Subject: entry-level robot vacuum cleaner

Hello,

We mould and assemble battery toys and small household goods for chain stores. We now want a robot vacuum cleaner of the simple bump-and-go kind, for people in small flats with hard floors who won't pay for mapping or an app. When it meets a wall or a chair, it must find another way by itself. We plan 100,000 a year. It is a cheap product, and cost comes before finish. Our benches work by hand and with electric screwdrivers, and nothing should need programming or calibrating.

It has to run under furniture 70 mm off the floor and pass between chair legs 300 mm apart with everything that sticks out of it. It should weigh no more than 700 g. It should sweep a path 200 mm wide, cross a 4 m room within 30 seconds, and lift hair, crumbs and sand up to 0.5 mm. It holds 50 g of dust, which the user empties without tools. It should also wipe the floor with a removable cloth and scent the room from a refill that the user can change.

It works at 3.7 V, draws 3.4 W and runs for two hours on a charge. It charges overnight from a 5 V USB supply, and must not run while charging. One control starts and stops everything. The battery must be replaceable, but only with a tool. The safety standard is IEC 60335-2-2.

We have plastics and rubber moulding, presses, die casting and sheet cutting in house. Suppliers nearby do turning, gear cutting, cold heading, plating, wire forming, foam and textile cutting, circuit boards, motors and batteries.

Please send us a design that we can tool up for.

Regards,
Product manager

## Design

## What the flat and the price ask for

The machine weighs about 580 g, or 630 g with its dust, which is 6.2 N. With drive wheels in front and two idlers behind, I take about 3 N on the drive wheels. The hard case is the wall: the machine must turn away with no sensor or program to tell it to.

| Choice | Taken | Alternative | Why the alternative loses |
|---|---|---|---|
| Steering | One motor, two wheels in a free-turning turret | Two driven wheels, bump switches, processor | A second gearbox, a bumper, and programming on the line |
| Side brushes | Belts from the drive gearbox | A motor for each | A brush needs about 4 mN m at 101 rpm, only 0.04 W |
| Reduction | Worm and two spur stages | Spur gears only | 55:1 at 3:1 a stage takes four stages |
| Suction slot | 5 mm wide | 10 mm wide | Air speed halves to 2.4 m/s, too slow for 0.5 mm sand |

## One motor drives, steers and sweeps

A 130-size motor gives 0.7 mN m at 10,500 rpm. The worm drives 22 teeth, then come 18:30 and 20:30, so 22 × 1.67 × 1.5 = 55:1. Taking 45% efficiency in the worm and 90% in each spur mesh, the output shaft gives 14 mN m at 190 rpm, and 74 at stall. Travel, cloth and brushes need an estimated 9.

A 16:20 bevel pair turns the axle at 153 rpm. On 24 mm wheels that is 0.19 m/s.

The output gear's teeth carry 74 / 7.5 = 9.9 N at stall. On a 3 mm face of module 0.5 with a form factor of 0.3, that is 22 MPa. Moist nylon yields at about 40, and at the rated 14 mN m the teeth see only 4. Every gear mesh runs acetal on nylon.

## Getting away from a wall

The bevel pair works as a differential. While the wheels roll freely, the turret stays put. When they are blocked, the gear drags the turret round until the wheels point somewhere open.

The turret must turn before both tyres spin. With a friction of 0.6 the tyres hold 1.8 N together, and I allow 6 mN m of drag in the turret's bearing. One tyre slips and the turret turns at torque T, where T × 1.125 / 12 + (T − 6) / 14.3 = 1.8 N, so T = 13.6 mN m. Both tyres would spin only at 1.8 × 12 / 1.125 = 19 mN m. With the brushes running the motor works above its rating here, but far below stall.

The turret's acetal neck turns, greased, in the gearbox. A collar of the base rests on the carrier's roof and takes the weight. The output shaft runs inside the neck, so one piece aligns both bevel gears.

## Stacking it under 70 mm

The front sets the height. The wheels reach 24 mm, the well over them 28, the gearbox lying on top 42.6 and the brush pulleys 49.2. The shell's ceiling is at 50.2, the top panel at 56 and the bezel at 61. The bezel holds down the front panel's rear edge, and its aluminium disc hides the bezel's two screws. The two notches in the wall are trim.

The body is 230 mm across. The brushes stand 64 mm either side of the middle and reach 48 mm, so they sweep 224 mm. Between them 32 mm stays unswept, which the 56 mm slot covers. The bristle tips pass the turning drive wheels at floor level by √(64² + 22²) − 18.3 − 48 = 1.4 mm.

Two meshing gears on top of the gearbox turn the brushes against each other, so both throw dirt inward. The round belts slip at about 10 mN m on a brush, which protects the gears from a caught cord.

## Air that lifts sand

A 50 mm impeller at 9,000 rpm should move about 1.3 litres a second at 250 Pa. Through the slot's 275 mm² that is 4.7 m/s, rising above 5 as the chimney narrows. The fan motor is rated for the 1 mN m that this takes.

The air passes slot, chimney, dust chamber, felt filter, fan, scent bead and rear vents. The filter lies on ribs, so that about 20 of its 28 cm² pass air. At 0.65 m/s through 20 cm² the clean felt still takes about 145 Pa.

The chimney's mouth is 30 mm above the floor, so dust settles below it without a flap. The chamber is part of the shell, and a lid opens it by hand. A rubber scraper behind the slot holds crumbs back. The cloth hangs by its front part and only its tail trails on the floor, so the wheels keep their load.

## What each piece is made of

At this volume moulds pay for nearly everything. They ask for even walls, mostly 1.8 mm on the housing, with 1° of draft on walls and 0.6° on posts. The barbs of the lid and the front panel stand outside their edges, so the tool forms them without slides. Only the shell's side openings need slides in the housing.

| Pieces | Material | Process |
|---|---|---|
| Base, shell, panel, lid, bezel, button, hatch, gearbox case, fan housing, impeller, scraper strip | ABS | Injection moulding |
| Worm, cluster gear, top gear, driving bevel, turret carrier and cover, brush pulleys | Acetal | Injection moulding |
| Worm wheel, output gear, twin gear, axle bevel | PA6 | Injection moulding |
| Wheels, brush hubs, scent cup | PP | Injection moulding; hubs then drilled |
| Tyres, scraper, filter ring | TPE | Moulding |
| Drive axle, brush shafts, twin pin | Steel C10C | Cold heading, nickel plating; brush shafts also drilled and tapped |
| Filter, cloth; seal and cell pads | Felt; foam | Die cutting; cloth then formed warm |
| Disc | Aluminium | Blanking, anodising |
| Board | FR4 | Etched and soldered |

Motors, cell, belts, bristles, connectors, switch, jack, scent bead, hook-and-loop pads, plain pins and screws are bought.

## Power and wiring

Two hours at 3.4 W is 6.8 Wh. One protected 18650 cell of 2,000 mAh holds 7.4 Wh. The latching button switches one transistor that feeds both motors, and a break contact in the charging jack turns that transistor off. Each motor has a resettable fuse.

The cell has 22 AWG leads and the motors 26 AWG. They run over the base through moulded forks, and none crosses a moving joint.

## Assembly and service

The gearbox is built on its own and screwed onto the turret well. Turret and axle go in from below, then brush shafts, idlers, scraper, fan, board, belts and cell. The leads are plugged in and six screws close the shell. Button, front panel, bezel, filter and lid follow, and brushes, scent cup and cloth come last.

The cell is behind a hatch with one screw, and each brush comes off with one. Filter, scent and cloth need no tools.

## Check against the brief

- **Height, 70 mm:** met, 61.
- **Chair legs 300 mm apart:** met; the widest line over body and bristles is 115 + 136 = 251 mm.
- **Mass, 700 g:** met by estimate, 580 g.
- **Swept path, 200 mm:** met, 224.
- **4 m in 30 s:** met by calculation, 21 s in a straight run.
- **Escape from walls:** to be tested. Dirt in the turret's bearing eats the margin.
- **Hair, crumbs, sand:** to be tested. The filter takes over half the fan's pressure even when clean, so suction falls as it loads. Sand of 0.5 mm falls through air at about 4 m/s, so how far the filter may load before the slot's 4.7 m/s drops to that has to be worked out.
- **50 g of dust:** to be tested. About 100 ml lies below the chimney's mouth, enough for gritty dust at 0.5 g/ml. Fluff fills it sooner.
- **Emptying, cloth and scent without tools:** met; by calculation the lid lets go at about 10 N and the scent cup at 12, and the cloth peels off the base's hook pads.
- **Wiping:** not shown. The cloth's tail presses with under 0.2 N, so a trial must tell whether it needs more.
- **3.7 V and 3.4 W:** met; 0.8 A × 3.7 V = 3.0 W at work.
- **Two hours:** met with a new cell, 7.4 / 3.4 = 2.2 h. At 80% capacity it falls to 1.7 h; to keep two hours then, the cell must change to one of 2,500 mAh in the same size, which gives 2.2 h.
- **Overnight USB charge, no running meanwhile:** met; 2,000 mAh at 0.5 A takes four to five hours.
- **One control; battery only with a tool:** met.
- **No programming or calibration:** met.
- **Benches with hand tools and screwdrivers:** open. The 16 bristle tufts are melted behind the hubs' rims, which needs a hot tool on the bench or brushes bought complete.
- **IEC 60335-2-2:** to be tested.
- **Cost:** not costed. Moulds, bought pieces and bench time must be priced before release.

The main trade-off is that the machine senses nothing around it. It cleans by chance, and it will drive off a stair. There it could fall on someone, so safety at stairs is missed. Before release for tooling it needs floor sensors that stop it at the edge, tested on dark floors too. The model doesn't have these sensors yet.

Their places have to be worked out first. The drive wheels can point any way, so an edge may come from the front, the side or behind, and at the front corners the bristles sweep under the rim, where a sensor could take them for floor. Next come one fixed threshold for light and dark floors, since nothing may be calibrated, the distance the machine coasts once its motor is off, and the leads to the board, where the sensors must turn off the motors' transistor. Work at 3.0 W leaves them 0.4 W.

design.py (build123d, millimetres) builds the pieces and their assembly, and ends with product, the parts list, where each made piece names the folder of its shop programs. Its other words: bodies: what moves as one, the first standing still; joins: how the copies of a body hold; joints: a tree, each at 0 in the pose drawn; holds_by: the pair that keeps a setting, or hand, or load; flexible: thin and springy; couples: gears, screws, belts and cables; rolls: how it runs on the floor; cables: drawn only; order: each copy with the way it comes from, and how far; show: about six seconds of the product at work; along: threaded on before the wire is fixed; in_place: wound, tied or threaded where it sits; yearly: how many are made in a year; spec: the ratings, loads, sizes and flows of such a product; turn: leaves its place by turning; drives: what moves each axis; tools: tool points with their payload. Part 1 of 2:

FILE: design.py
"""Bump-and-go robot vacuum cleaner. The front is +y. Housing pieces carry their heights above the floor."""
import math
from collections import namedtuple

from build123d import *


# ---- Body
BODY_R = 115
WALL = 1.8
DRAFT = 1  # degrees, on walls
LEAST_DRAFT = 0.6  # degrees, on posts and notches
UNDER = 6  # ground clearance
FLOOR = UNDER + WALL
DECK = 52
CEILING = DECK - WALL
TOP = 56
RIM_R, RIM_TOP, RIM_EDGE = 107, 55, 53.6
NOTCH_Y, NOTCH_W, NOTCH_R, NOTCH_FLARE, NOTCH_BLEND = 10, 12, 105, 0.8, 0.4
LIP_TOP, LIP_RIBS = 13, (15, 30, 60, 120, 150, 165, 195, 210, 225, 315, 330, 345)  # the base's lip inside the shell, and the angles of its ribs
TIE_R, TIE_ANGLES, TIE_Z = 105, (70, 110, 187, 240, 300, 353), 40  # six housing screws
VENTS, VENT_PITCH, VENT_W, VENT_H, VENT_MARGIN, VENT_SUNK = 7, 5, 3.2, 12, 2.5, 0.5  # rear exhaust slots in a sunk field
COOLING_SLOTS, COOLING_PITCH, COOLING_Y, COOLING_W, COOLING_L = 4, 9, -83, 5, 9  # in the underside, behind the fan motor
LABEL, LABEL_W, LABEL_L, LABEL_SUNK = (-83, -14), 24, 38, 0.3  # field for the rating label in the underside

# ---- Top
PANEL_R, SKIRT = 100.5, 1.5
SEAM_Y, SEAM_W = 46, 1.2
BEZEL_R, BEZEL_TOP = 25.5, 61
BEZEL_SCREW_X, PEG_D = 13, 3.6  # under the disc
DISC_D, DISC_T = 42, 0.5
DISC_Z = BEZEL_TOP - 0.7
BUTTON, BUTTON_D, BUTTON_DISH, BUTTON_TRAVEL = (-39, 58), 18, 0.6, 2.5
BUTTON_FLANGE = TOP - WALL - 1.5  # its underside
BUTTON_STOP = BUTTON_FLANGE - BUTTON_TRAVEL - 0.5  # takes a hard push off the board
PANEL_HOOKS, LID_HOOKS = (33, 90, 147), (250, 290)
HOOK_W, HOOK_T, HOOK_BARB, HOOK_Z = 8, 1.1, 1.1, 40
LID_RAMP = 1  # 45 degrees: the lid lets go at about 10 N
SLOT_FLARE = 1.3  # the slots of the lid's hooks open out toward the deck, as the hooks come in on an arc
TAB_X, TAB_W, TAB_L, TAB_RISE = 60, 12, 3.5, 1.2  # the lid's tabs rise toward their tips, so that it tilts freely and backs out
LIP_DEPTH, LIP_LEAD, MOUTH_LEAD = 2, 0.7, 0.5  # the lid's lip in the chamber's mouth, and the lead-in of each
NAIL_W, NAIL_H = 20, 1.5  # nail notch in the lid's rear edge

# ---- Screws for plastics: shank, length, pilot hole, clearance hole, boss
BIG, BIG_L, BIG_PILOT, BIG_CLEAR, BIG_BOSS = 2.6, 8, 2.05, 2.9, 5.4
SMALL, SMALL_L, SMALL_PILOT, SMALL_CLEAR, SMALL_BOSS = 2.2, 6.5, 1.75, 2.5, 4.6

# ---- Air path
SLOT_Y, SLOT_L, SLOT_W, SLOT_LIP, CHIMNEY_TOP = 0.5, 56, 5, 3.5, 30  # narrow, so that the air lifts sand and crumbs
CHAMBER_W, CHAMBER_FRONT, CHAMBER_REAR = 136, 15, -90
STEP_Y, STEP_R, PLATFORM = -33, 38, 41.4  # the chamber's raised floor over the fan
FILTER_D, FILTER_T, FILTER_RING_H, INTAKE_D = 60, 1, 4, 36  # open filter felt, about 0.9 m/s at 200 Pa
FILTER_Z, FILTER_RIBS = PLATFORM + 2.5, 12  # it lies on ribs, so that air passes its whole face
FOAM_D, FOAM_BORE, FOAM_T = 47, 37, 3  # squeezed to 2
FAN, FAN_Z, FAN_WALL, FAN_TOP = (0, -57), 24, 1.4, 37.6
FAN_SPLIT = FAN_Z + FAN_WALL
SCROLL_SMALL, SCROLL_LARGE, SCROLL_TONGUE, SCROLL_END = 29, 34, 27.5, 200  # two-arc volute
DUCT_FLARE, DUCT_R, INLET_D = 32, 112.5, 28
FAN_LUGS = ((34, 1.5), (-39, -3.5), (-27.5, -41))
IMPELLER_D, IMPELLER_Z, BLADES, BLADE_H, BLADE_EYE = 50, 27.8, 9, 6.2, 12
SCENT, SCENT_D, BEAD_D = (0, -100), 13, 8
CUP_FLOOR, CUP_TOP, PRONG_R, PRONG_GAP, NIB_D, NIB_Z = FAN_SPLIT + 1.3, 35, 4.7, 4.4, 7.3, 32.6  # four prongs with nibs keep the bead in its cup
GRIP_R, GRIP_Z, GRIP_RING, CUP_FLANGE = 7, 17.8, 0.4, 5.3  # three fingers hold the scent cup, and let go at about 12 N
SCRAPER_Y, SCRAPER_L, SCRAPER_T = -5.5, 76, 1.2
STRIP_Y, STRIP_PITCH, STRIP_Z = -11, 31, 12.8
STRIP_FOOT = FLOOR + SCRAPER_T - 0.15  # squeezes the scraper's flange
CLOTH_FRONT, CLOTH_L, CLOTH_W, CLOTH_R, CLOTH_T = -12, 108, 64, 6, 2
CLOTH_HEAD, STEP_ANGLE, STEP_BEND = 27, 15, 10  # only its head is held; behind that it steps down and trails, pressing with under 0.2 N
PAD, PAD_X, PAD_Y, PAD_T = 25, 36, CLOTH_FRONT - CLOTH_HEAD / 2, 1.15
CLOTH_LIFT = UNDER - 2 * PAD_T - CLOTH_T  # the head clears the floor, so the wheels carry all the weight

# ---- Turret and wheels
TURRET, WELL_R, WELL_TOP = (0, 82), 26, 28
WHEEL_D, WHEEL_W, RIM_D, WHEEL_X, TREADS = 24, 8, 18, 14.3, 20
AXLE_Z = WHEEL_D / 2
AXLE_D, AXLE_END, AXLE_L, AXLE_GRIP = 3.5, 2.3, 36, 0.05  # journals, wheel seats, length, and the interference over the knurls
COLLAR_D, COLLAR_L, CROWN_HUB = 4.8, 1.2, 2.7  # the axle's collar stops the bevel gear's hub this far from the cones' apex
CROWN_NOSE = COLLAR_D + 2  # that end of the hub stands out round the collar and takes the gate, so that its seat and its thrust face stay smooth
BEVEL_MODULE, DRIVER_TEETH, CROWN_TEETH = 0.7, 16, 20
CARRIER_W, CARRIER_L, CARRIER_R, CARRIER_ROOF, CARRIER_SCREW_Y = 19.2, 18.8, 16.5, 21.4, 13
SPIGOT_D, NECK_D, CASE_WALL = 11.4, 8.4, 1.5  # the carrier's acetal neck turns, greased, in the gearbox's spigot, and the output shaft in the neck
TURRET_SEAT = CARRIER_ROOF + CASE_WALL  # a collar of the base rests on the carrier's roof here
PLAY = 0.15  # in the bearings of the swivel and the gears
IDLER_X, IDLER_Y, IDLER_PIN_L, POCKET_W, POCKET_L = 70, -55, 20, 10.4, 28
SEAT_L, CATCH_L, CATCH_T, CATCH_BARB, BARB_W = 16.4, 14, 1.2, 1, 3  # an idler pin's seat, and the tongues under its ends

# ---- Gearbox, greased: worm 1:22, then 18:30 and 20:30, 55:1 in all. x runs from the output shaft to the motor
MODULE, PRESSURE_ANGLE, BACKLASH = 0.5, 20, 0.06  # backlash is taken off each tooth
ADDENDUM = 1.2  # modules; long teeth keep 1.3 pairs in mesh at the end of the bearings' play
WORM_D, WORM_FROM, WORM_TO = 5.5, 2.2, 11.4
FIRST_TEETH, SECOND_TEETH, OUTPUT_TEETH, TOP_TEETH = (22, 18), (30, 20), 30, 24
SECOND_X = MODULE * (OUTPUT_TEETH + SECOND_TEETH[1]) / 2
FIRST_X = SECOND_X + MODULE * (SECOND_TEETH[0] + FIRST_TEETH[1]) / 2
TWIN_ANGLE = 165  # leads the left belt past the button
MOTOR_X, MOTOR_Y = FIRST_X + 8, -(MODULE * FIRST_TEETH[0] + WORM_D) / 2
SPLIT, CASE_TOP, GEAR_FACE, CLUSTER_H = 33.5, 42.6, 3, 6.6
GEAR_Z = SPLIT - GEAR_FACE / 2
GEAR_ROOM = (-16.5, -12.7, MOTOR_X - 1.4, 9.5)  # left, rear, right, front
CASE_SCREWS = ((6, 13.6), (8, -16.8), (50, 6.1))
MOUNT_SCREWS = ((-6, 14.4), (-6, -17.7), (18, 14.4))
PIN_D, PIN_L, PIN_Z, PIN_FIT = 2, 12, 28.9, 1.97
SHAFT_D, SHAFT_HEX, SHAFT_FROM, SHAFT_TO = 5.5, 4.5, 18.2, 46.2
TOP_GEAR_Z, TOP_GEAR_FACE, TOP_GEAR_SEAT = CASE_TOP + 0.2, 2.5, 47.5
TWIN_PIN_L, TWIN_JOURNAL, TWIN_HEAD = 11, 3.2, 4.6  # its journal ends in a shoulder, which stops on the cover

# ---- Brushes
BRUSH_X, BRUSH_Y, BRUSH_R = 64, 60, 48  # set outboard, so that the bristles clear the drive wheels
TUFTS, TUFT_PHASE = 8, 9
TUFT_D, TUFT_HOLE, TUFT_Z, TUFT_DROOP = 2.5, 2.4, 4.9, 13  # unbent, the tips would stand 3 below the floor
HUB_R, HUB_RIM, HUB_Z, HUB_TOP = 15.5, 4, 2.2, 9.6
DISH_R, DISH_TOP, POST_TOP, JOURNAL_D, JOURNAL_L = 21, 13, 44, 6.2, 3
SPINDLE_D, SPINDLE_HEX, SPINDLE_Z, SPINDLE_HEAD, SPINDLE_TOP, SPINDLE_THREAD, SPINDLE_TAP = 4, 5.5, 6, 4, 48.2, 2.5, 5.5
BELT_D, BELT_Z, SMALL_PULLEY, LARGE_PULLEY, PULLEY_HALF = 1.5, 46.8, 9, 17, 1.9
PULLEY_TOP = SPINDLE_TOP + 1  # the pulley's cap stops on the shaft's end

# ---- Electrics
BAY, BAY_W, BAY_L, BAY_TOP, BAY_SLOT = (85, -0.5), 20, 76, 35.2, 8  # takes a protected 18650 cell of 68 to 70 by up to 19
LINK_Y, LINK_Z, LINK_TAIL, LEAD_HOLE_Y = 6, 31.6, 6, -20  # the cell's plug and socket lie over the cell
CUSHION_W, CUSHION_L, CUSHION_T = 7, 12, 3  # between socket and cell, squeezed to 2.2
BUFFER_W, BUFFER_T, CELL_ROOM = 12, 4, 72  # foam behind the cell, squeezed to 3, holds it against the stops
CELL_D, CELL_L, CELL_Z = 18.5, 69, 17.8  # 18650 with protection board
BAY_REAR = BAY[1] - BAY_L / 2 + (CELL_Z - UNDER) * math.tan(math.radians(LEAST_DRAFT))
CELL_Y = BAY_REAR + CELL_ROOM - CELL_L / 2
HATCH_T, HATCH_LAP, HATCH_TONGUE, HATCH_SCREW_Y = 1.6, 0.7, 2.5, -44
BOARD_Z, BOARD_T = 24, 1.6
BOARD_TOP = BOARD_Z + BOARD_T
BOARD_OUTLINE = ((-67.5, -35), (11, -35), (11, 7), (-11, 7), (-11, -9), (-61, -9), (-67.5, -23))  # about the button
BOARD_SCREWS, BOARD_PEGS = ((-56, -15), (6, -14)), ((8, 4), (-22, -31))
JACK, JACK_HOLE = (-57.2, -28), 9.5  # 3.5 x 1.35 barrel jack in the left wall
CELL_SOCKET, DRIVE_SOCKET, FAN_SOCKET = (6, -28, 90), (-4, -28, 90), (-44, -30, 0)  # x, y, angle
CHARGE_LAMP = (-63, -20.6)  # looks out beside the jack
LAMP_Y = -7  # behind the switch
FORKS = ((48, 27, 0), (8, 27, 0), (-84, -8, 90))  # wire forks on the base: x, y, angle

# ---- Bought units
MOTOR_D, MOTOR_FLATS, MOTOR_L, MOTOR_SHAFT_L, MOTOR_BOSS = 20.1, 15.1, 25, 9, 6.1  # size 130
FAN_MOTOR_D, FAN_MOTOR_L, FAN_SHAFT_L, FAN_MOTOR_HOLES = 24.4, 12.3, 8, 8.5  # size 300, two M2 holes
FAN_MOTOR_THREAD, MOTOR_SCREW_L, MOTOR_SCREW_SEAT = 1.5, 3, FAN_Z + 1.6  # its face takes 1.5 of screw, and gets 1.4
TERMINAL = 0.33  # a motor's terminals stand this share of its diameter from the axis
SWITCH_W, SWITCH_H, SWITCH_OUT, SWITCH_STEM, SWITCH_PINS = 8.5, 8.2, 12.5, 3.3, (2.5, 5)
JACK_FRONT, JACK_AXIS, JACK_TABS = 10.8, 3.6, ((0, 0, 0), (0, -5, 0), (3.3, -2.5, 90))
Connector = namedtuple("Connector", "series poles pitch length width height top pin hole")
MOTOR_LINK = Connector("PH", 2, 2, 5.9, 4.5, 6, 8, 0.5, 0.75)  # JST PH, 2 A
CELL_LINK = Connector("XH", 3, 2.5, 9.9, 5.75, 7, 9.8, 0.64, 0.95)  # JST XH, 3 A
PIN_ROW = 0.55  # the pins stand this far off the housing's middle

UP = (Align.CENTER, Align.CENTER, Align.MIN)
DOWN = (Align.CENTER, Align.CENTER, Align.MAX)
CUT = Mode.SUBTRACT
MIDDLE = ((0, 0),)


# ---------------------------------------------------------------- features
def slope(degrees=DRAFT):
    return math.tan(math.radians(degrees))


def polar(r, degrees):
    return r * math.cos(math.radians(degrees)), r * math.sin(math.radians(degrees))


def about(origin, places):
    return [(origin[0] + p[0], origin[1] + p[1]) for p in places]


def pair(x, y):
    return (x, y), (-x, y)


def post(d, tip, root, places=MIDDLE, mode=Mode.ADD, draft=LEAST_DRAFT):
    """A round boss or core pin that is d across at height tip and widens toward height root."""
    h = abs(root - tip)
    radii = (d / 2, d / 2 + h * slope(draft))[::1 if tip < root else -1]
    with Locations(*[(x, y, min(tip, root)) for x, y in places]):
        if draft:
            Cone(*radii, h, align=UP, mode=mode)
        else:
            Cylinder(d / 2, h, align=UP, mode=mode)


def bore(d, z0, z1, places=MIDDLE):
    post(d, z0, z1, places, CUT, 0)


def pilot(d, mouth, end, places=MIDDLE, lead=0.3):
    """A straight hole with a lead-in at its mouth."""
    bore(d, mouth, end, places)
    post(d, mouth + math.copysign(lead, end - mouth), mouth, places, CUT, 45)


def screw_hole(d, mouth, end, places=MIDDLE):
    """The cored pilot hole of a thread-forming screw: d at its mouth, with draft and a lead-in."""
    post(d - 2 * abs(end - mouth) * slope(0.5), end, mouth, places, CUT, 0.5)
    post(d - 0.1, mouth + math.copysign(0.35, end - mouth), mouth, places, CUT, 45)


def block(sketch, wide, narrow, mode=Mode.ADD, draft=DRAFT):
    """The sketch, laid at height wide and extruded with draft to height narrow."""
    for face in sketch.faces():
        face = face.moved(Location((0, 0, wide)))
        facing = face if (face.normal_at().Z > 0) == (narrow > wide) else -face
        extrude(facing, abs(narrow - wide), taper=draft, mode=mode)


def prism(sketch, z0, z1, mode=Mode.ADD):
    block(sketch, z0, z1, mode, 0)


def turned(points, mode=Mode.ADD, rounds=(), at=(0, 0)):
    """A section of (radius, height) points, revolved; rounds: (point number, radius)."""
    with BuildSketch(Plane.XZ) as section:
        Polygon(*points, align=None)
        for k, r in rounds:
            fillet(section.vertices().sort_by_distance((*points[k], 0))[0], r)
    revolve(section.sketch.moved(Location(at)).faces(), Axis((*at, 0), (0, 0, 1)), mode=mode)


def rounded(w, h, r, places=MIDDLE):
    with BuildSketch() as plan:
        with Locations(*places):
            RectangleRounded(w, h, r) if r else Rectangle(w, h)
    return plan.sketch


def stadium(length, width, at=(0, 0), angle=0):
    with BuildSketch() as plan:
        with Locations(at):
            SlotOverall(length, width, rotation=angle)
    return plan.sketch


def hexagon(flats):
    with BuildSketch() as plan:
        RegularPolygon(flats / 2, 6, major_radius=False)
    return plan.sketch


def tab(at, d, toward):
    """A lug d wide, round about at, that runs straight to the point toward."""
    run = Vector(toward) - Vector(at)
    with BuildSketch() as plan:
        with Locations(Location(at, math.degrees(math.atan2(run.Y, run.X)))):
            Circle(d / 2)
            Rectangle(run.length, d, align=(Align.MIN, Align.CENTER))
    return plan.sketch


def gussets(places, reach, height, foot=FLOOR, angles=(45, 135, 225, 315), t=1):
    """Triangular ribs round the foot of posts."""
    with BuildPart(mode=Mode.PRIVATE) as rib:
        block(rounded(2 * reach, t + 0.2, 0), 0, height, draft=LEAST_DRAFT)
        with BuildSketch(Plane.XZ):
            Polygon((1.8, 0), (reach - 0.3, 0), (reach - 0.3, 0.5), (1.8, height), align=None)
        extrude(amount=t, both=True, mode=Mode.INTERSECT)
    add([Location((x, y, foot), (0, 0, a)) * rib.part for x, y in places for a in angles])


def toothed(teeth, flank, root, phase):
    """A gear's outline. flank: three (radius, half angle) points from the foot of the involute to the tip."""
    with BuildSketch() as plan:
        with BuildLine():
            for k in range(teeth):
                mid, step = (k + phase) * 360 / teeth, 360 / teeth
                rising, falling = ([polar(r, mid + side * a) for r, a in flank] for side in (-1, 1))
                feet = [polar(root, mid - flank[0][1]), polar(root, mid + flank[0][1]), polar(root, mid + step - flank[0][1])]
                ThreePointArc(*rising)
                Line(rising[2], falling[2])
                ThreePointArc(*falling[::-1])
                Line(feet[1], feet[2])
                if flank[0][0] > root * 1.001:
                    Line(feet[0], rising[0])
                    Line(falling[0], feet[1])
        make_face()
    return plan.sketch


def spur(teeth, phase=0.0, addendum=ADDENDUM):
    """Involute teeth; phase 0 puts a tooth on +x, 0.5 a gap."""
    pitch = MODULE * teeth / 2
    base, root = pitch * math.cos(math.radians(PRESSURE_ANGLE)), pitch - (addendum + 0.25) * MODULE
    involute = lambda r: math.sqrt((r / base) ** 2 - 1) - math.acos(base / r)
    half = lambda r: math.degrees(math.pi / 2 / teeth - BACKLASH / 2 / pitch + involute(pitch) - involute(r))
    return toothed(teeth, [(r, half(r)) for r in (max(base, root), pitch, pitch + addendum * MODULE)], root, phase)


def bevel(teeth, mate, front, back, phase):
    """Straight bevel teeth with their apex at the origin, between two heights."""
    pitch, cone = math.atan2(teeth, mate), BEVEL_MODULE * math.hypot(teeth, mate) / 2
    tip, root = pitch + math.atan(BEVEL_MODULE / cone), pitch - math.atan(1.25 * BEVEL_MODULE / cone)
    base = math.asin(math.sin(pitch) * math.cos(math.radians(PRESSURE_ANGLE)))
    involute = lambda g: math.acos(min(1, math.cos(g) / math.cos(base))) / math.sin(base) - math.acos(min(1, math.tan(base) / math.tan(g)))
    half = lambda g: math.degrees(math.pi / 2 / teeth - 1.3 * BACKLASH / (BEVEL_MODULE * teeth) + involute(pitch) - involute(g))
    ends = [toothed(teeth, [(h * math.tan(g), half(g)) for g in (max(base, root), pitch, tip)], h * math.tan(root), phase).moved(Location((0, 0, h))) for h in (front, back)]
    loft(ends, ruled=True)
    post(BEVEL_MODULE * (teeth + 2 * math.cos(pitch)), front - 1, back + 1, mode=Mode.INTERSECT, draft=0)


def groove(d, rim):
    """The V groove of a pulley that is d across at the belt's middle, as section points from below."""
    floor = (d - BELT_D) / 2
    mouth = 0.45 + (rim - floor) * slope(25)
    return [(rim, BELT_Z - mouth), (floor, BELT_Z - 0.45), (floor, BELT_Z + 0.45), (rim, BELT_Z + mouth)]


# ---------------------------------------------------------------- plans that several pieces share
TIES = [polar(TIE_R, a) for a in TIE_ANGLES]
BRUSHES = pair(BRUSH_X, BRUSH_Y)
TWIN_AT = polar(MODULE * TOP_TEETH, TWIN_ANGLE)
IDLERS = pair(IDLER_X, IDLER_Y)
BEZEL_SCREWS = pair(BEZEL_SCREW_X, 0)
STRIP_SCREWS = [(k * STRIP_PITCH, 0) for k in (-1, 0, 1)]
CARRIER_SCREWS = ((0, CARRIER_SCREW_Y), (0, -CARRIER_SCREW_Y))
MOTOR_ROOM = (MOTOR_X - 0.1, MOTOR_Y - MOTOR_D / 2 - 0.15, MOTOR_X + MOTOR_L + 0.15, MOTOR_Y + MOTOR_D / 2 + 0.15)
VENT_Z = (FAN_SPLIT + FAN_TOP - FAN_WALL) / 2
JACK_Y, JACK_Z = BUTTON[1] + JACK[1], BOARD_TOP + JACK_AXIS


def notch_plan(grow):
    with BuildSketch() as plan:
        half = NOTCH_W / 2 + grow
        for side in (1, -1):
            corners = [(NOTCH_R - 8, -half + NOTCH_FLARE / 2), (BODY_R + 5, -half - NOTCH_FLARE), (BODY_R + 5, half + NOTCH_FLARE), (NOTCH_R - 8, half - NOTCH_FLARE / 2)]
            Polygon(*[(side * x, NOTCH_Y + side * y) for x, y in corners], align=None)
        with Locations(Rotation(0, 0, 90)):
            Circle(NOTCH_R - grow, mode=CUT)
    return plan.sketch


def chamber_plan(grow):
    with BuildSketch() as plan:
        with Locations((0, (CHAMBER_FRONT + CHAMBER_REAR) / 2)):
            Rectangle(CHAMBER_W + 2 * grow, CHAMBER_FRONT - CHAMBER_REAR + 2 * grow)
        fillet(plan.vertices().group_by(Axis.Y)[0], 54 + grow)
        fillet(plan.vertices().group_by(Axis.Y)[-1], 14 + grow)
    return plan.sketch


def step_plan(grow):
    with BuildSketch() as plan:
        with Locations((0, STEP_Y + grow)):
            Rectangle(CHAMBER_W + 30, 80, align=(Align.CENTER, Align.MAX))
        with Locations(FAN):
            Circle(STEP_R + grow)
        fillet([v for v in plan.vertices() if abs(v.X) < STEP_R and abs(v.Y - STEP_Y - grow) < 0.01], 8 - grow)
    return plan.sketch


def chamber(wall):
    """The dust room, grown by wall; it is open below, where the base closes it."""
    deep = FLOOR - (0 if wall else 1)
    with BuildPart(mode=Mode.PRIVATE) as room:
        block(chamber_plan(wall), DECK, deep)
        block(step_plan((PLATFORM - UNDER) * slope() - wall), UNDER, PLATFORM - wall, CUT)
    return room.part


def crest(ramp):
    return HOOK_Z - 0.75 * ramp


def hook(ramp=0):
    """A snap hook that hangs from a top panel's skirt on +x; with a ramp on its barb, a pull releases it."""
    face, tip = PANEL_R - 0.1, crest(ramp) - 2.7
    with BuildPart(mode=Mode.PRIVATE) as arm:
        with BuildSketch(Plane.XZ):
            Polygon((face - HOOK_T - 0.1, DECK + 1), (face - HOOK_T + 0.2, tip), (face - 0.1, tip), (face + HOOK_BARB, crest(ramp) - 0.5),
                    (face + HOOK_BARB, crest(ramp)), (face + 0.12, crest(ramp) + ramp), (face - 0.02, DECK + 1), align=None)
        extrude(amount=HOOK_W, both=True)
        block(rounded(20, HOOK_W, 0, [(PANEL_R, 0)]), DECK + 1, tip, Mode.INTERSECT)
    return arm.part


def scroll_plan(grow):
    """The volute and its duct, about the fan's axis; the impeller turns anticlockwise."""
    small = Vector(0, SCROLL_SMALL - SCROLL_TONGUE)
    large = small + Vector(0, SCROLL_SMALL - SCROLL_LARGE)
    on_large = lambda a: large + Vector(polar(SCROLL_LARGE + grow, a))
    wall = Vector(polar(1, DUCT_FLARE - 90))  # the duct's right wall runs this way from the tongue
    start = Vector(0, -SCROLL_TONGUE) + Vector(polar(grow, DUCT_FLARE)) - small
    along = start.dot(wall)
    tongue = small + start + wall * (math.sqrt(along ** 2 + (SCROLL_SMALL + grow) ** 2 - start.length ** 2) - along)
    end = on_large(SCROLL_END)
    with BuildSketch() as plan:
        with BuildLine():
            ThreePointArc(tongue, small + Vector(SCROLL_SMALL + grow, 0), on_large(90))
            ThreePointArc(on_large(90), on_large(150), end)
            Polyline(end, end + Vector(polar(55, SCROLL_END + 90)), tongue + wall * 45, tongue)
        make_face()
    return plan.sketch


def duct_end():
    """Trims the duct to the inside of the rear wall."""
    post(2 * DUCT_R, FAN_Z - 5, FAN_TOP + 5, [(0, -FAN[1])], Mode.INTERSECT, 0)


def fan_lugs(z0, z1):
    for x, y in FAN_LUGS:
        prism(tab((x, y), 7.6, (x - math.copysign(9, x), y + (2.5 if y < -30 else 0))), z0, z1)


def room_plan(room, grow, end_r):
    left, rear, right, front = room
    with BuildSketch() as plan:
        with Locations(((left + right) / 2, (rear + front) / 2)):
            Rectangle(right - left + 2 * grow, front - rear + 2 * grow)
        corners = plan.vertices().group_by(Axis.X)
        fillet(corners[0], end_r + grow)
        fillet(plan.vertices().group_by(Axis.X)[-1], 0.4 + 0.7 * grow)
    return plan.sketch


def case_lug(at, d):
    x, y = at
    return tab(at, d, (x, y - math.copysign(5.5, y)))


def motor_seats():
    """The round seat of the motor's boss, and the window for its rear bearing and terminals."""
    with BuildPart(mode=Mode.PRIVATE) as seats:
        with BuildSketch(Plane.YZ.offset(MOTOR_X - 2)):
            with Locations((MOTOR_Y, SPLIT)):
                Circle(MOTOR_BOSS / 2 + 0.05)
        extrude(amount=3)
        with BuildSketch(Plane.YZ.offset(MOTOR_X + MOTOR_L - 1)):
            with Locations((MOTOR_Y, SPLIT)):
                SlotOverall(17, MOTOR_BOSS + 0.1)
        extrude(amount=5)
    return seats.part


def axle_seat():
    with BuildPart(mode=Mode.PRIVATE) as seat:
        with Locations((0, 0, AXLE_Z)):
            Cylinder(AXLE_D / 2 + 0.1, CARRIER_W + 4, rotation=(0, 90, 0))
    return seat.part


def carrier_flange():
    with BuildSketch() as plan:
        Circle(CARRIER_R)
        Rectangle(CARRIER_W, 3 * CARRIER_R, mode=Mode.INTERSECT)
    return plan.sketch


def hatch_plan(grow):
    with BuildSketch() as plan:
        RectangleRounded(BAY_W + 2 * (HATCH_LAP + grow), BAY_L + 2 * (HATCH_LAP + grow), 2 + grow)
        add(tab((0, HATCH_SCREW_Y), 8 + 2 * grow, (0, -BAY_L / 2)))
    return plan.sketch


def bay_slot():
    """The slot in the bay's front wall, for the hatch's tongue and the bow of the cell's leads."""
    with BuildPart(mode=Mode.PRIVATE) as slot:
        block(rounded(BAY_SLOT + 0.8, 7, 0, about(BAY, [(0, BAY_L / 2 + 1.5)])), BAY_TOP + WALL + 1, FLOOR)
        prism(rounded(BAY_SLOT, 2 * HATCH_LAP, 0, about(BAY, [(0, BAY_L / 2)])), UNDER + HATCH_T, FLOOR)
    return slot.part


def cell_stop():
    """A rib that the cell's front end bears on at y = 0, with a lead-in below."""
    foot, lead = UNDER + 4, 3
    with BuildPart(mode=Mode.PRIVATE) as stop:
        block(rounded(1.5, 5, 0, [(0, 2.4)]), BAY_TOP + 0.5, foot, draft=LEAST_DRAFT)
        with BuildSketch(Plane.YZ):
            Polygon((0, foot), (lead / 2, foot), (0, foot + lead), align=None)
        extrude(amount=1, both=True, mode=CUT)
    return stop.part


def lip_rib(r):
    """A gusset on +x behind the base's lip, whose inner face is at radius r."""
    with BuildPart(mode=Mode.PRIVATE) as rib:
        block(rounded(10, 1.2, 0, [(r, 0)]), FLOOR, LIP_TOP, draft=LEAST_DRAFT)
        with BuildSketch(Plane.XZ):
            Polygon((r - 3.5, FLOOR), (r + 0.4, FLOOR), (r + 0.4, LIP_TOP - 1), (r - 0.5, LIP_TOP - 1), align=None)
        extrude(amount=1, both=True, mode=Mode.INTERSECT)
    return rib.part


def pocket(grow):
    """An idler's pocket, grown by a wall."""
    with BuildPart(mode=Mode.PRIVATE) as room:
        block(rounded(POCKET_W + 2 * grow, POCKET_L + 2 * grow, 0), UNDER, WHEEL_D + 1.5 + grow)
        fillet(room.edges().filter_by(Axis.X).group_by(Axis.Z)[-1], 11 + grow)
    return room.part


def pin_slot():
    with BuildPart(mode=Mode.PRIVATE) as slot:
        half = PIN_D / 2 + 0.05
        with BuildSketch(Plane.YZ):
            with BuildLine():
                Polyline((-half, AXLE_Z), (-half - 0.25, UNDER), (half + 0.25, UNDER), (half, AXLE_Z))
                ThreePointArc((half, AXLE_Z), (0, AXLE_Z + PIN_D / 2), (-half, AXLE_Z))
            make_face()
        extrude(amount=SEAT_L / 2 + 0.1, both=True)
    return slot.part


CATCH_X, BARB_Z = IDLER_PIN_L / 2 + 0.2, AXLE_Z - PIN_D / 2 - 0.6


def pin_catch(side):
    """A tongue that is rooted in the floor behind the pin and springs outward as the pin's end passes its barb."""
    with BuildPart(mode=Mode.PRIVATE) as tongue:
        plan = rounded(CATCH_T, CATCH_L + 6, 0, [(side * (CATCH_X + CATCH_T / 2), -1 - CATCH_L / 2)])
        prism(plan, UNDER, FLOOR)
        block(plan, FLOOR, AXLE_Z + 0.5, draft=LEAST_DRAFT)
        with BuildSketch(Plane.XZ):
            barb = [(0.5, FLOOR), (0, FLOOR), (-CATCH_BARB, BARB_Z), (-CATCH_BARB, BARB_Z + 0.45), (0.5, BARB_Z + 0.45)]
            Polygon(*[(side * (CATCH_X + x), z) for x, z in barb[::-side]], align=None)
        extrude(amount=BARB_W / 2, both=True)
    return tongue.part


def scent_throat():
    with BuildPart(mode=Mode.PRIVATE) as throat:
        turned([(0, UNDER), (GRIP_R + 0.9, UNDER), (GRIP_R + 0.6, UNDER + 0.3), (GRIP_R + 0.6, FLOOR), (GRIP_R, GRIP_Z), (0, GRIP_Z)], at=SCENT)
    return throat.part


def scent_fingers():
    with BuildPart(mode=Mode.PRIVATE) as fingers:
        turned([(0, FLOOR), (GRIP_R + 1.9, FLOOR), (GRIP_R + 1.1, GRIP_Z), (0, GRIP_Z)])
        with BuildSketch(mode=Mode.PRIVATE) as arms:
            with PolarLocations(GRIP_R + 1, 3, 90):
                Rectangle(6, 5)
        extrude([face.moved(Location((0, 0, FLOOR))) for face in arms.sketch.faces()], GRIP_Z - FLOOR, taper=DRAFT, mode=Mode.INTERSECT)
    return fingers.part


def panel_windows():
    """Windows in the front panel's skirt, for the lid's tabs."""
    with BuildPart(mode=Mode.PRIVATE) as windows:
        prism(rounded(TAB_W + 1, 5, 0, pair(TAB_X, SEAM_Y + 1)), DECK, TOP - WALL)
    return windows.part


def nail_notch():
    with BuildPart(mode=Mode.PRIVATE) as notch:
        prism(rounded(NAIL_W, 6, 0, [(0, -PANEL_R)]), DECK, DECK + NAIL_H)
    return notch.part


def scent_slots(foot):
    with BuildPart(mode=Mode.PRIVATE) as slots:
        for angle in (0, 90):
            block(rounded(SCENT_D + 4, PRONG_GAP, 0).rotate(Axis.Z, angle), CUP_TOP, foot, draft=2)
    return slots.part


NIB = [(PRONG_R, NIB_Z - 1.1), (NIB_D / 2, NIB_Z)]


def nib_windows():
    """The room under the four nibs, which opens through the cup's floor."""
    with BuildPart(mode=Mode.PRIVATE) as windows:
        turned([(NIB_D / 2 - 0.3, FAN_SPLIT), (PRONG_R + 0.08, FAN_SPLIT), *NIB, (NIB_D / 2 - 0.2, NIB_Z)])
        add(scent_slots(FAN_SPLIT), mode=CUT)
    return windows.part


# ---------------------------------------------------------------- housing
def make_base():
    with BuildPart() as base:
        inner = BODY_R - WALL - 0.65
        turned([(0, UNDER), (BODY_R - 1.4, UNDER), (BODY_R - 0.1, FLOOR - 0.6), (BODY_R, FLOOR), (inner, FLOOR), (inner - 0.15, LIP_TOP - 1),
                (inner - 0.4, LIP_TOP), (inner - 1.2, LIP_TOP), (inner - 1.3, FLOOR), (0, FLOOR)])
        block(notch_plan(WALL + 0.3), LIP_TOP + 1, FLOOR, CUT)
        prism(notch_plan(-(TOP - FLOOR) * slope(LEAST_DRAFT)), UNDER, FLOOR, CUT)
        add([lip_rib(inner - 1.2).rotate(Axis.Z, angle) for angle in LIP_RIBS])

        # underside: cooling slots and the label's field
        with BuildSketch(Plane.XY.offset(UNDER)):
            with Locations((0, COOLING_Y)), GridLocations(COOLING_PITCH, 0, COOLING_SLOTS, 1):
                RectangleRounded(COOLING_W, COOLING_L, 0.8)
        extrude(amount=WALL, mode=CUT)
        prism(rounded(LABEL_W, LABEL_L, 1.5, [LABEL]), UNDER, UNDER + LABEL_SUNK, CUT)

        # turret well, with the gearbox's bosses on top
        post(2 * (WELL_R + WALL), WELL_TOP, FLOOR, [TURRET], draft=DRAFT)
        post(SMALL_BOSS, SPLIT - WALL, WELL_TOP, about(TURRET, MOUNT_SCREWS))
        post(2 * WELL_R, WELL_TOP - WALL, UNDER, [TURRET], CUT, DRAFT)
        post(SPIGOT_D + 3.2, TURRET_SEAT, WELL_TOP - WALL, [TURRET])  # collar: bears the robot's front on the carrier, and shields the swivel's bearing
        post(SPIGOT_D + 0.2, TURRET_SEAT, WELL_TOP, [TURRET], CUT, 0.5)
        post(SPIGOT_D + 0.2, WELL_TOP - 0.4, WELL_TOP, [TURRET], CUT, 45)
        screw_hole(SMALL_PILOT, SPLIT - WALL, WELL_TOP - WALL, about(TURRET, MOUNT_SCREWS))

        # brush dishes and their bearing posts
        post(2 * DISH_R - 1, DISH_TOP + WALL, FLOOR, BRUSHES, draft=16)
        post(2 * DISH_R - 4, DISH_TOP, UNDER, BRUSHES, CUT, 16)
        post(JOURNAL_D + 2.6, POST_TOP, DISH_TOP + WALL, BRUSHES)
        post(SPINDLE_D + 3.4, SPINDLE_Z + SPINDLE_HEAD + 0.2, DISH_TOP, BRUSHES)
        gussets(BRUSHES, 9, 14, DISH_TOP + WALL)
        pilot(SPINDLE_D + 0.2, SPINDLE_Z + SPINDLE_HEAD + 0.2, DISH_TOP, BRUSHES)  # the shaft runs here
        post(JOURNAL_D - 0.4, DISH_TOP, POST_TOP - JOURNAL_L, BRUSHES, CUT)
        pilot(JOURNAL_D + 0.2, POST_TOP, POST_TOP - JOURNAL_L, BRUSHES)  # and the pulley's journal here

        # idler pockets; each pin bears in a slot, and a sprung tongue reaches under either end
        block(rounded(SEAT_L, PIN_D + 3.4, 1, IDLERS), FLOOR, AXLE_Z + PIN_D / 2 + 1.6)
        add([Location(at) * pocket(WALL) for at in IDLERS])
        add([Location(at) * room for at in IDLERS for room in (pocket(0), pin_slot())], mode=CUT)
        for at in IDLERS:
            prism(rounded(4.4, CATCH_L + 3.2, 0, about(at, pair(SEAT_L / 2 + 2.2, 1.6 - CATCH_L / 2))), UNDER, FLOOR, CUT)
        add([Location(at) * pin_catch(side) for at in IDLERS for side in (1, -1)])

        # cell bay
        block(rounded(BAY_W + 2 * WALL + 0.8, BAY_L + 2 * WALL + 0.8, 3.5, [BAY]), FLOOR, BAY_TOP + WALL, draft=LEAST_DRAFT)
        ear = about(BAY, [(0, HATCH_SCREW_Y)])
        prism(tab(ear[0], 12, (BAY[0], BAY[1] - BAY_L / 2)), FLOOR, UNDER + HATCH_T + WALL)
        post(SMALL_BOSS, UNDER + 9, FLOOR, ear)
        block(rounded(BAY_W, BAY_L, 1.5, [BAY]), UNDER, BAY_TOP, CUT, LEAST_DRAFT)
        prism(hatch_plan(0).moved(Location(BAY)), UNDER, UNDER + HATCH_T, CUT)
        add([Location(at) * cell_stop() for at in about((BAY[0], CELL_Y + CELL_L / 2), pair(6.5, 0))])
        cheek = CELL_LINK.length / 2 + 1.2
        block(rounded(1.3, 46, 0, about((BAY[0], LINK_Y - 8), pair(cheek, 0))), BAY_TOP, CELL_Z + 8.4, draft=LEAST_DRAFT)  # ribs over the cell, beside its plug
        prism(rounded(2 * cheek, 1.2, 0, [(BAY[0], LINK_Y - LINK_TAIL - 0.9), (BAY[0], LINK_Y + CELL_LINK.top + 0.9)]), LINK_Z + 1.2, BAY_TOP)
        prism(rounded(CELL_LINK.length + 0.7, 8, 1, [(BAY[0], LEAD_HOLE_Y)]), BAY_TOP, BAY_TOP + WALL, CUT)
        add(bay_slot(), mode=CUT)
        screw_hole(SMALL_PILOT, UNDER + HATCH_T, UNDER + 7.8, ear)

        # suction slot: a lip below, and a chimney that keeps the dust from falling back
        block(stadium(SLOT_L + 3, SLOT_W + 3, (0, SLOT_Y)), FLOOR, CHIMNEY_TOP)
        prism(stadium(SLOT_L + 3, SLOT_W + 3, (0, SLOT_Y)), SLOT_LIP, UNDER)
        block(stadium(SLOT_L, SLOT_W, (0, SLOT_Y)), SLOT_LIP, CHIMNEY_TOP, CUT, LEAST_DRAFT)
        prism(rounded(SCRAPER_L + 0.6, SCRAPER_T + 0.5, 0, [(0, SCRAPER_Y)]), UNDER, FLOOR, CUT)
        post(SMALL_BOSS, STRIP_Z, FLOOR, about((0, STRIP_Y), STRIP_SCREWS))
        screw_hole(SMALL_PILOT, STRIP_Z, UNDER + 1.1, about((0, STRIP_Y), STRIP_SCREWS))

        # rib that laps the foot of the dust chamber
        out, back = WALL - (DECK - FLOOR) * slope() + 0.25, (PLATFORM - FLOOR) * slope() - WALL - 0.25
        prism((chamber_plan(out + 1.2) - step_plan(back - 1.2)) - (chamber_plan(out) - step_plan(back)), FLOOR, FLOOR + 2.5)

        # posts of the fan and the board
        post(BIG_BOSS, FAN_Z, FLOOR, about(FAN, FAN_LUGS))
        post(SMALL_BOSS, BOARD_Z, FLOOR, about(BUTTON, BOARD_SCREWS))
        post(3, BOARD_Z, FLOOR, about(BUTTON, BOARD_PEGS))
        gussets(about(FAN, FAN_LUGS) + about(BUTTON, BOARD_SCREWS), 6, 9)
        screw_hole(BIG_PILOT, FAN_Z, FAN_Z - 7.5, about(FAN, FAN_LUGS))
        screw_hole(SMALL_PILOT, BOARD_Z, BOARD_Z - 6.5, about(BUTTON, BOARD_SCREWS))
        post(2.6, FAN_Z - 9.5, UNDER, about(FAN, FAN_LUGS) + about(BUTTON, BOARD_SCREWS), CUT)  # cored from below against sink

        # wire forks and the scent cup's fingers
        for x, y, angle in FORKS:
            block(rounded(4, 1.3, 0, [(0, 3), (0, -3)]).moved(Location((x, y), angle)), FLOOR, FLOOR + 7)
        add(Location(SCENT) * scent_fingers())
        add(scent_throat(), mode=CUT)

        # wells of the six housing screws
        post(8.6, TIE_Z, FLOOR, TIES)
        post(5.6, TIE_Z - WALL, UNDER, TIES, CUT)
        bore(BIG_CLEAR, TIE_Z - WALL, TIE_Z, TIES)
    return base.part


def make_shell():
    with BuildPart() as shell:
        edge = BODY_R - (RIM_EDGE - FLOOR) * slope()
        turned([(0, FLOOR), (BODY_R, FLOOR), (edge, RIM_EDGE), (RIM_R, RIM_TOP), (RIM_R - 0.4, DECK), (0, DECK)], rounds=((2, 1), (3, 0.5)))
        block(notch_plan(0), TOP, FLOOR, CUT, LEAST_DRAFT)
        cheeks = [face for face in shell.faces() if abs(face.normal_at().Y) > 0.9 and abs(face.center().X) > NOTCH_R]
        fillet([edge for face in cheeks for edge in face.edges() if edge.center().Z > FLOOR + 1 and math.hypot(edge.center().X, edge.center().Y) > RIM_R - 0.5], NOTCH_BLEND)
        with BuildPart(mode=CUT):
            turned([(0, FLOOR), (BODY_R - WALL, FLOOR), (edge - WALL, RIM_EDGE - 1.5), (RIM_R + 1.7, RIM_TOP - 2.1), (RIM_R + 1.4, CEILING), (0, CEILING)], rounds=((2, 0.6),))
            block(notch_plan(WALL), TOP, FLOOR, CUT, LEAST_DRAFT)

        # dust chamber, with the filter's collar and grille on its platform
        add(chamber(WALL))
        add(chamber(0), mode=CUT)
        block(chamber_plan(MOUTH_LEAD), DECK, DECK - 1.5, CUT, 25)
        collar, seat = FILTER_Z + FILTER_T + 3, FILTER_D / 2 - 2.8
        turned([(FILTER_D / 2 - 0.02, PLATFORM), (FILTER_D / 2 + 1.5, PLATFORM), (FILTER_D / 2 + 1.3, collar), (FILTER_D / 2 + 0.4, collar), (FILTER_D / 2 + 0.06, collar - 0.6)], at=FAN)
        turned([(seat, PLATFORM), (seat + 1.3, PLATFORM), (seat + 1.25, FILTER_Z), (seat + 0.05, FILTER_Z)], at=FAN)
        with BuildSketch(Plane.XY.offset(PLATFORM)):
            with Locations(FAN):
                Circle(INTAKE_D / 2)
                for angle in (0, 60, 120):
                    Rectangle(INTAKE_D + 2, 1.6, rotation=angle, mode=CUT)
                Circle(3.5, mode=CUT)
        extrude(amount=-WALL, mode=CUT)
        with BuildSketch(Plane.XY.offset(PLATFORM)):  # ribs under the filter; every other one runs on along a bar of the grille
            for k in range(FILTER_RIBS):
                start, angle = INTAKE_D / 2 + 1 if k % 2 else 2.5, k * 360 / FILTER_RIBS
                with Locations(Location(FAN, angle) * Location((start, 0))):
                    Rectangle(seat + 0.6 - start, 1.1, align=(Align.MIN, Align.CENTER))
        extrude(amount=FILTER_Z - PLATFORM, taper=DRAFT)

        # bosses of the housing screws, each tied to the wall by a rib
        post(BIG_BOSS, TIE_Z, CEILING, TIES)
        for angle in TIE_ANGLES:
            block(rounded(6.6, 1.2, 0, [(TIE_R + 4.8, 0)]).rotate(Axis.Z, angle), RIM_EDGE - 0.8, TIE_Z + 2, draft=LEAST_DRAFT)
        screw_hole(BIG_PILOT, TIE_Z, CEILING + 0.4, TIES)

        # deck: the front panel's peg, bezel bosses, the button's well, slots and ledges for the hooks
        post(PEG_D, RIM_TOP + 0.2, DECK, [(0, SEAM_Y)], draft=3)
        screws = about((0, SEAM_Y), BEZEL_SCREWS)
        post(BIG_BOSS, TOP - WALL, DECK, screws)
        post(BIG_BOSS, CEILING - 4.6, CEILING, screws)
        screw_hole(BIG_PILOT, TOP - WALL, CEILING - 3.4, screws)
        post(BUTTON_D + 4.6, BUTTON_STOP - 1.3, CEILING, [BUTTON])
        bore(BUTTON_D + 1.8, BUTTON_STOP, DECK, [BUTTON])
        bore(BUTTON_D - 1, BUTTON_STOP - 1.3, BUTTON_STOP, [BUTTON])
        post(2, TOP_GEAR_SEAT + 1.05, CEILING, about(TURRET, [TWIN_AT]), draft=2)  # keeps the twin gear's pin down
        for angles, ledge in ((PANEL_HOOKS, 1.5), (LID_HOOKS, 1.1 + SLOT_FLARE)):
            for angle in angles:
                block(rounded(ledge, HOOK_W + 1, 0, [(PANEL_R + 0.1 + ledge / 2, 0)]).rotate(Axis.Z, angle), CEILING, HOOK_Z + 0.1, draft=LEAST_DRAFT)
                prism(rounded(3, HOOK_W + 1, 0, [(PANEL_R - 1.4, 0)]).rotate(Axis.Z, angle), CEILING, DECK, CUT)
        add(lid_slots(), mode=CUT)

        add(vent_cores(), mode=CUT)
        add(jack_core(), mode=CUT)
    return shell.part


def lid_slots():
    """The flared slots that take the lid's hooks and bend them in as it shuts."""
    inner, outer, ledge = PANEL_R - 2.9, PANEL_R + 0.1, HOOK_Z + 0.1
    with BuildPart(mode=Mode.PRIVATE) as slot:
        with BuildSketch(Plane.XZ):
            Polygon((inner, ledge), (outer, ledge), (outer + SLOT_FLARE, DECK), (inner, DECK), align=None)
        extrude(amount=(HOOK_W + 1) / 2, both=True)
    return [slot.part.rotate(Axis.Z, angle) for angle in LID_HOOKS]


def vent_cores():
    with BuildPart(mode=Mode.PRIVATE) as cores:
        with BuildSketch(Plane.XZ.offset(BODY_R + 1)):
            with Locations((0, VENT_Z)):
                RectangleRounded((VENTS - 1) * VENT_PITCH + VENT_W + 2 * VENT_MARGIN, VENT_H + 2 * VENT_MARGIN, VENT_MARGIN)
        extrude(amount=-5, taper=DRAFT)
        post(2 * (BODY_R - VENT_SUNK - (DECK - FLOOR) * slope()), DECK, FLOOR, mode=CUT, draft=DRAFT)
        with BuildSketch(Plane.XZ.offset(BODY_R + 1)):
            with Locations((0, VENT_Z)), GridLocations(VENT_PITCH, 0, VENTS, 1):
                SlotOverall(VENT_H, VENT_W, rotation=90)
        extrude(amount=-5)
    return cores.part


def jack_core():
    with BuildPart(mode=Mode.PRIVATE) as core:
        with BuildSketch(Plane.YZ.offset(-BODY_R)):
            with Locations((JACK_Y, JACK_Z)):
                Circle(JACK_HOLE / 2)
            with Locations((BUTTON[1] + CHARGE_LAMP[1], BOARD_TOP + 0.7)):
                Circle(1.2)
        extrude(amount=10, taper=DRAFT)
    return core.part


def top_plan(side, grow):
    """The front panel (side 1) with its tongue under the bezel, or the lid (side -1), which is cut round the bezel."""
    with BuildSketch() as plan:
        with Locations(Rotation(0, 0, -90 * side)):
            Circle(PANEL_R + grow)
        with Locations((0, SEAM_Y + side * (SEAM_W / 2 - grow))):
            Rectangle(3 * PANEL_R, 3 * PANEL_R, align=(Align.CENTER, Align.MAX if side > 0 else Align.MIN), mode=CUT)
        with Locations(Location((0, SEAM_Y), 90)):
            Circle(BEZEL_R + side * (grow - 0.6), mode=Mode.ADD if side > 0 else CUT)
        fillet(plan.vertices(), 0.4 if grow else 1)
    return plan.sketch

def make_front_panel():
    with BuildPart() as panel:
        block(top_plan(1, 0), DECK, TOP)
        fillet(panel.faces().sort_by(Axis.Z)[-1].edges(), 0.5)
        prism(top_plan(1, -SKIRT), DECK, TOP - WALL, CUT)
        add([hook().rotate(Axis.Z, angle) for angle in PANEL_HOOKS])
        add(panel_windows(), mode=CUT)
        bore(BUTTON_D, DECK, TOP, [BUTTON])
        post(BUTTON_D, TOP - 0.4, TOP, [BUTTON], CUT, 45)
        bore(8.6, DECK, TOP, about((0, SEAM_Y), BEZEL_SCREWS))
        bore(PEG_D + 0.3, DECK, TOP, [(0, SEAM_Y)])
        prism(rounded(1.1, 22, 0, pair(20, 82)), DECK, TOP - WALL)  # ribs that rest on the deck
    return panel.part


LID_EDGE = SEAM_Y - SEAM_W / 2  # the lid tilts about this edge of its skirt


def make_lid():
    with BuildPart() as lid:
        block(top_plan(-1, 0), DECK, TOP)
        fillet(lid.faces().sort_by(Axis.Z)[-1].edges(), 0.5)
        prism(top_plan(-1, -SKIRT), DECK, TOP - WALL, CUT)
        prism(chamber_plan(2.1) - chamber_plan(1), DECK, TOP - WALL)  # rib that lies on the deck and seals the chamber
        prism(chamber_plan(-0.25), DECK - 0.4, TOP - WALL)  # lip that laps the chamber's mouth
        block(chamber_plan(-0.25), DECK - 0.4, DECK - LIP_DEPTH, draft=math.degrees(math.atan2(LIP_LEAD, LIP_DEPTH - 0.4)))
        block(chamber_plan(-1.5), DECK - LIP_DEPTH, TOP - WALL, CUT)
        add([hook(LID_RAMP).rotate(Axis.Z, angle) for angle in LID_HOOKS])
        add(nail_notch(), mode=CUT)
        for x in (TAB_X, -TAB_X):
            with BuildSketch(Plane.YZ.offset(x)):
                root, tip, top = SEAM_Y - SEAM_W, SEAM_Y + TAB_L, TOP - WALL - 0.1
                Polygon((root, DECK), (LID_EDGE, DECK), (tip, DECK + TAB_RISE), (tip, top - 0.3), (tip - 0.6, top), (root, top), align=None)
            extrude(amount=TAB_W / 2, both=True)
    return lid.part


def make_bezel():
    with BuildPart() as bezel:
        seat = DISC_D / 2 + 0.3
        turned([(0, DISC_Z - 1.6), (seat + 0.6, DISC_Z - 1.6), (seat + 1.3, BEZEL_TOP - 1.6), (BEZEL_R - 1.8, BEZEL_TOP - 1.6), (BEZEL_R - 1.6, TOP), (BEZEL_R, TOP),
                (BEZEL_R - 0.3, BEZEL_TOP), (seat + 0.2, BEZEL_TOP), (seat, DISC_Z), (0, DISC_Z)], rounds=((6, 1.2), (3, 0.5)))
        post(8.2, TOP - WALL, DISC_Z - 1.6, BEZEL_SCREWS)
        post(5.4, TOP - WALL + 1.6, DISC_Z, BEZEL_SCREWS, CUT)
        bore(BIG_CLEAR, TOP - WALL, TOP, BEZEL_SCREWS)
        bore(2.4, DISC_Z, BEZEL_TOP, [(0, -seat)])  # nick for lifting the disc
    return bezel.part


def make_disc():
    with BuildPart() as disc:
        Cylinder(DISC_D / 2, DISC_T, align=UP)
    return disc.part


def make_button():
    with BuildPart() as button:
        r, rim, under, flange = BUTTON_D / 2 - 0.3, TOP + 0.7, TOP - 1.3, BUTTON_FLANGE + 1.1
        turned([(0, under), (r - 1.4, under), (r - 1.3, BUTTON_FLANGE), (r + 0.8, BUTTON_FLANGE), (r + 0.8, flange), (r, flange), (r - 0.05, rim), (0, rim)], rounds=((6, 0.7),))
        with BuildSketch(Plane.XZ):  # dished face
            with BuildLine():
                TangentArc((0, rim - BUTTON_DISH), (r - 1.2, rim), tangent=(1, 0))
                Polyline((r - 1.2, rim), (0, rim), (0, rim - BUTTON_DISH))
            make_face()
        revolve(axis=Axis.Z, mode=CUT)
        seat = BOARD_TOP + SWITCH_OUT
        post(6.2, seat - 1.6, under)
        post(2.4, under, seat, mode=CUT)
        prism(rounded(SWITCH_STEM - 0.04, SWITCH_STEM - 0.04, 0), seat - 1.6, seat, CUT)
        with BuildSketch(Plane.XY.offset(rim)):  # sunk power sign
            SlotArc(Edge.make_circle(5, start_angle=130, end_angle=410), 0.8)
            with Locations((0, 3)):
                SlotOverall(6.8, 0.8, rotation=90)
        extrude(amount=-BUTTON_DISH - 0.3, mode=CUT)
        prism(stadium(3.4, 1.1, (0, LAMP_Y + 0.4)), under, rim, CUT)  # window over the lamp
    return button.part


def make_hatch():
    with BuildPart() as hatch:
        prism(hatch_plan(-0.25), UNDER, UNDER + HATCH_T)
        bore(SMALL_CLEAR, UNDER, FLOOR, [(0, HATCH_SCREW_Y)])
        edge = BAY_L / 2 + HATCH_LAP - 0.25
        with BuildSketch(Plane.YZ):  # tongue
            Polygon((edge - 1.6, UNDER + HATCH_T), (edge, UNDER + HATCH_T), (edge, FLOOR + 0.05), (edge + HATCH_TONGUE, FLOOR + 0.05), (edge + HATCH_TONGUE, FLOOR + 1.4), (edge - 1.6, FLOOR + 1.4), align=None)
        extrude(amount=BAY_SLOT / 2 - 0.5, both=True)
        prism(rounded(12, 1.1, 0, [(0, 18), (0, -22)]), UNDER + HATCH_T, UNDER + HATCH_T + 2.6)  # cradles
        with Locations((0, 0, CELL_Z)):
            Cylinder(CELL_D / 2, 50, rotation=(90, 0, 0), mode=CUT)
    return hatch.part


def make_cushion():
    with BuildPart() as cushion:
        prism(rounded(CUSHION_W, CUSHION_L, 1), 0, CUSHION_T)
    return cushion.part


def make_buffer():
    with BuildPart() as buffer:
        prism(rounded(BUFFER_W, BUFFER_W, 1), 0, BUFFER_T)
    return buffer.part


def make_scraper():
    with BuildPart() as scraper:
        y = SCRAPER_Y - STRIP_Y
        block(rounded(SCRAPER_L, SCRAPER_T, 0, [(0, y)]), FLOOR, 0.3)
        prism(rounded(SCRAPER_L + 2, 11.4, 1, [(0, 1.4)]), FLOOR, FLOOR + SCRAPER_T)
        bore(SMALL_BOSS + 0.4, FLOOR, STRIP_Z, STRIP_SCREWS)
    return scraper.part


def make_strip():
    with BuildPart() as strip:
        block(rounded(SCRAPER_L + 2, 10.6, 2, [(0, 1.2)]), STRIP_FOOT, STRIP_Z + CASE_WALL)
        block(rounded(SCRAPER_L - 0.8, 8, 0.8, [(0, 1.2)]), STRIP_FOOT, STRIP_Z, CUT)
        bore(SMALL_CLEAR, STRIP_Z, STRIP_Z + CASE_WALL, STRIP_SCREWS)
    return strip.part


STEP_MIDDLE = STEP_BEND + CLOTH_T / 2
STEP_ARC = STEP_MIDDLE * math.radians(STEP_ANGLE)
STEP_RAMP = (CLOTH_LIFT - 2 * STEP_MIDDLE * (1 - math.cos(math.radians(STEP_ANGLE)))) / math.sin(math.radians(STEP_ANGLE))
CLOTH_TAIL = CLOTH_W - CLOTH_HEAD - 2 * STEP_ARC - STEP_RAMP


def make_cloth():
    """Its front edge is at y = 0, and its tail lies on the floor."""
    with BuildPart() as cloth:
        with BuildSketch(Plane.YZ) as side:
            with BuildLine():
                run = Line((0, CLOTH_LIFT + CLOTH_T / 2), (-CLOTH_HEAD, CLOTH_LIFT + CLOTH_T / 2))
                for turn, length in ((STEP_ANGLE, STEP_RAMP), (-STEP_ANGLE, CLOTH_TAIL)):
                    bend = JernArc(run @ 1, run % 1, STEP_MIDDLE, turn)
                    run = Line(bend @ 1, bend @ 1 + (bend % 1) * length)
            trace(line_width=CLOTH_T)
        extrude(amount=CLOTH_L / 2, both=True)
        fillet([edge for k in (0, -1) for edge in cloth.edges().filter_by(Axis.Z).group_by(Axis.Y)[k]], CLOTH_R)
    return cloth.part


def make_pad():
    with BuildPart() as pad:
        Box(PAD, PAD, PAD_T, align=UP)
    return pad.part


# ---------------------------------------------------------------- fan and filter
def make_fan_plate():
    with BuildPart() as plate:
        prism(scroll_plan(FAN_WALL + 0.1), FAN_Z, FAN_SPLIT)
        fan_lugs(FAN_Z, FAN_SPLIT)
        prism(scroll_plan(-0.15) - scroll_plan(-1.15), FAN_SPLIT, FAN_SPLIT + 1.2)  # lip that locates the scroll
        duct_end()
        bore(BIG_CLEAR, FAN_Z, FAN_SPLIT, FAN_LUGS)
        pilot(MOTOR_BOSS + 0.1, FAN_Z, FAN_SPLIT)
        post(5, MOTOR_SCREW_SEAT, FAN_SPLIT, pair(FAN_MOTOR_HOLES, 0))
        bore(2.3, FAN_Z, MOTOR_SCREW_SEAT, pair(FAN_MOTOR_HOLES, 0))
        pilot(SCENT_D + 0.3, FAN_Z, FAN_SPLIT + 2, [(0, SCENT[1] - FAN[1])])
    return plate.part


def scroll_room():
    with BuildPart(mode=Mode.PRIVATE) as room:
        block(scroll_plan(0), FAN_SPLIT, FAN_TOP - FAN_WALL)
    return room.part


def make_scroll():
    with BuildPart() as scroll:
        block(scroll_plan(FAN_WALL + 0.1), FAN_SPLIT, FAN_TOP)
        fan_lugs(FAN_SPLIT, FAN_SPLIT + FAN_WALL)
        add(scroll_room(), mode=CUT)
        post(2 * DUCT_R - 0.6, FAN_TOP + 1, FAN_Z, [(0, -FAN[1])], Mode.INTERSECT, DRAFT)
        bore(BIG_CLEAR, FAN_SPLIT, FAN_SPLIT + FAN_WALL, FAN_LUGS)
        with BuildSketch(Plane.XY.offset(FAN_TOP)):  # swirl grille
            Circle(INLET_D / 2)
            Circle(4, mode=CUT)
            for angle in range(0, 360, 45):
                SlotArc(Edge.make_three_point_arc(polar(3, angle), polar(9.5, angle + 28), polar(INLET_D / 2 + 1, angle + 42)), 1.2, mode=CUT)
        extrude(amount=-FAN_WALL, mode=CUT)
    return scroll.part


def make_impeller():
    with BuildPart() as impeller:
        plate, nose = IMPELLER_Z + 1.2, FAN_Z + FAN_SHAFT_L + 1.2  # the shaft's end stops in the nose
        post(IMPELLER_D, IMPELLER_Z, plate, draft=0)
        turned([(0, FAN_SPLIT + 0.6), (2.6, FAN_SPLIT + 0.6), (2.7, IMPELLER_Z), (3.4, plate), (2.3, nose), (0, nose)], rounds=((4, 1),))
        with BuildSketch(mode=Mode.PRIVATE) as blades:  # curved backward
            for k in range(BLADES):
                a = k * 360 / BLADES
                SlotArc(Edge.make_three_point_arc(polar(BLADE_EYE, a), polar(18.5, a - 24), polar(IMPELLER_D / 2 - 0.9, a - 42)), 1.3)
        block(blades.sketch, plate, plate + BLADE_H)
        pilot(PIN_FIT, FAN_SPLIT + 0.6, FAN_Z + FAN_SHAFT_L)
    return impeller.part


def make_foam_ring():
    with BuildPart() as ring:
        Cylinder(FOAM_D / 2, FOAM_T, align=UP)
        Hole(FOAM_BORE / 2)
    return ring.part


def make_filter():
    with BuildPart() as disc:
        Cylinder(FILTER_D / 2 - 0.2, FILTER_T, align=UP)
    return disc.part


def make_filter_ring():
    with BuildPart() as ring:
        r = FILTER_D / 2 + 0.28  # soft, and squeezed into its collar
        turned([(r - 3.6, 0), (r - 0.7, 0), (r - 0.05, 0.9), (r, 2.4), (r - 0.3, FILTER_RING_H), (r - 2, FILTER_RING_H), (r - 2.2, 1.3), (r - 3.6, 1.3)])
        block(rounded(FILTER_D - 2, 1.4, 0), 0, FILTER_RING_H)  # bar to pull it out by
        block(rounded(14, 1.2, 0), FILTER_RING_H, FILTER_RING_H + 4)
    return ring.part


def make_scent_cup():
    with BuildPart() as cup:
        r, foot, ring = SCENT_D / 2, CUP_FLANGE - 0.9, GRIP_R + GRIP_RING
        turned([(0, FAN_SPLIT), (r - 1.2, FAN_SPLIT), (r - 0.4, foot), (r + 3.8, foot), (r + 3.8, CUP_FLANGE), (r + 2.6, UNDER),  # a nail goes under the flange
                (GRIP_R + 0.48, UNDER), (GRIP_R - 0.1, GRIP_Z - 0.05), (ring, GRIP_Z + 0.45), (ring, GRIP_Z + 0.9), (r, FAN_Z - 1),
                (r - 0.05, CUP_FLOOR - 0.7), (PRONG_R + 1.15, CUP_FLOOR), (PRONG_R + 0.9, CUP_TOP), (PRONG_R + 0.1, CUP_TOP), (NIB_D / 2, NIB_Z + 0.4), *NIB[::-1],
                (PRONG_R, CUP_FLOOR), (0, CUP_FLOOR)])
        add([scent_slots(CUP_FLOOR), nib_windows()], mode=CUT)
    return cup.part


def make_bead():
    with BuildPart() as bead:
        Sphere(BEAD_D / 2)
    return bead.part
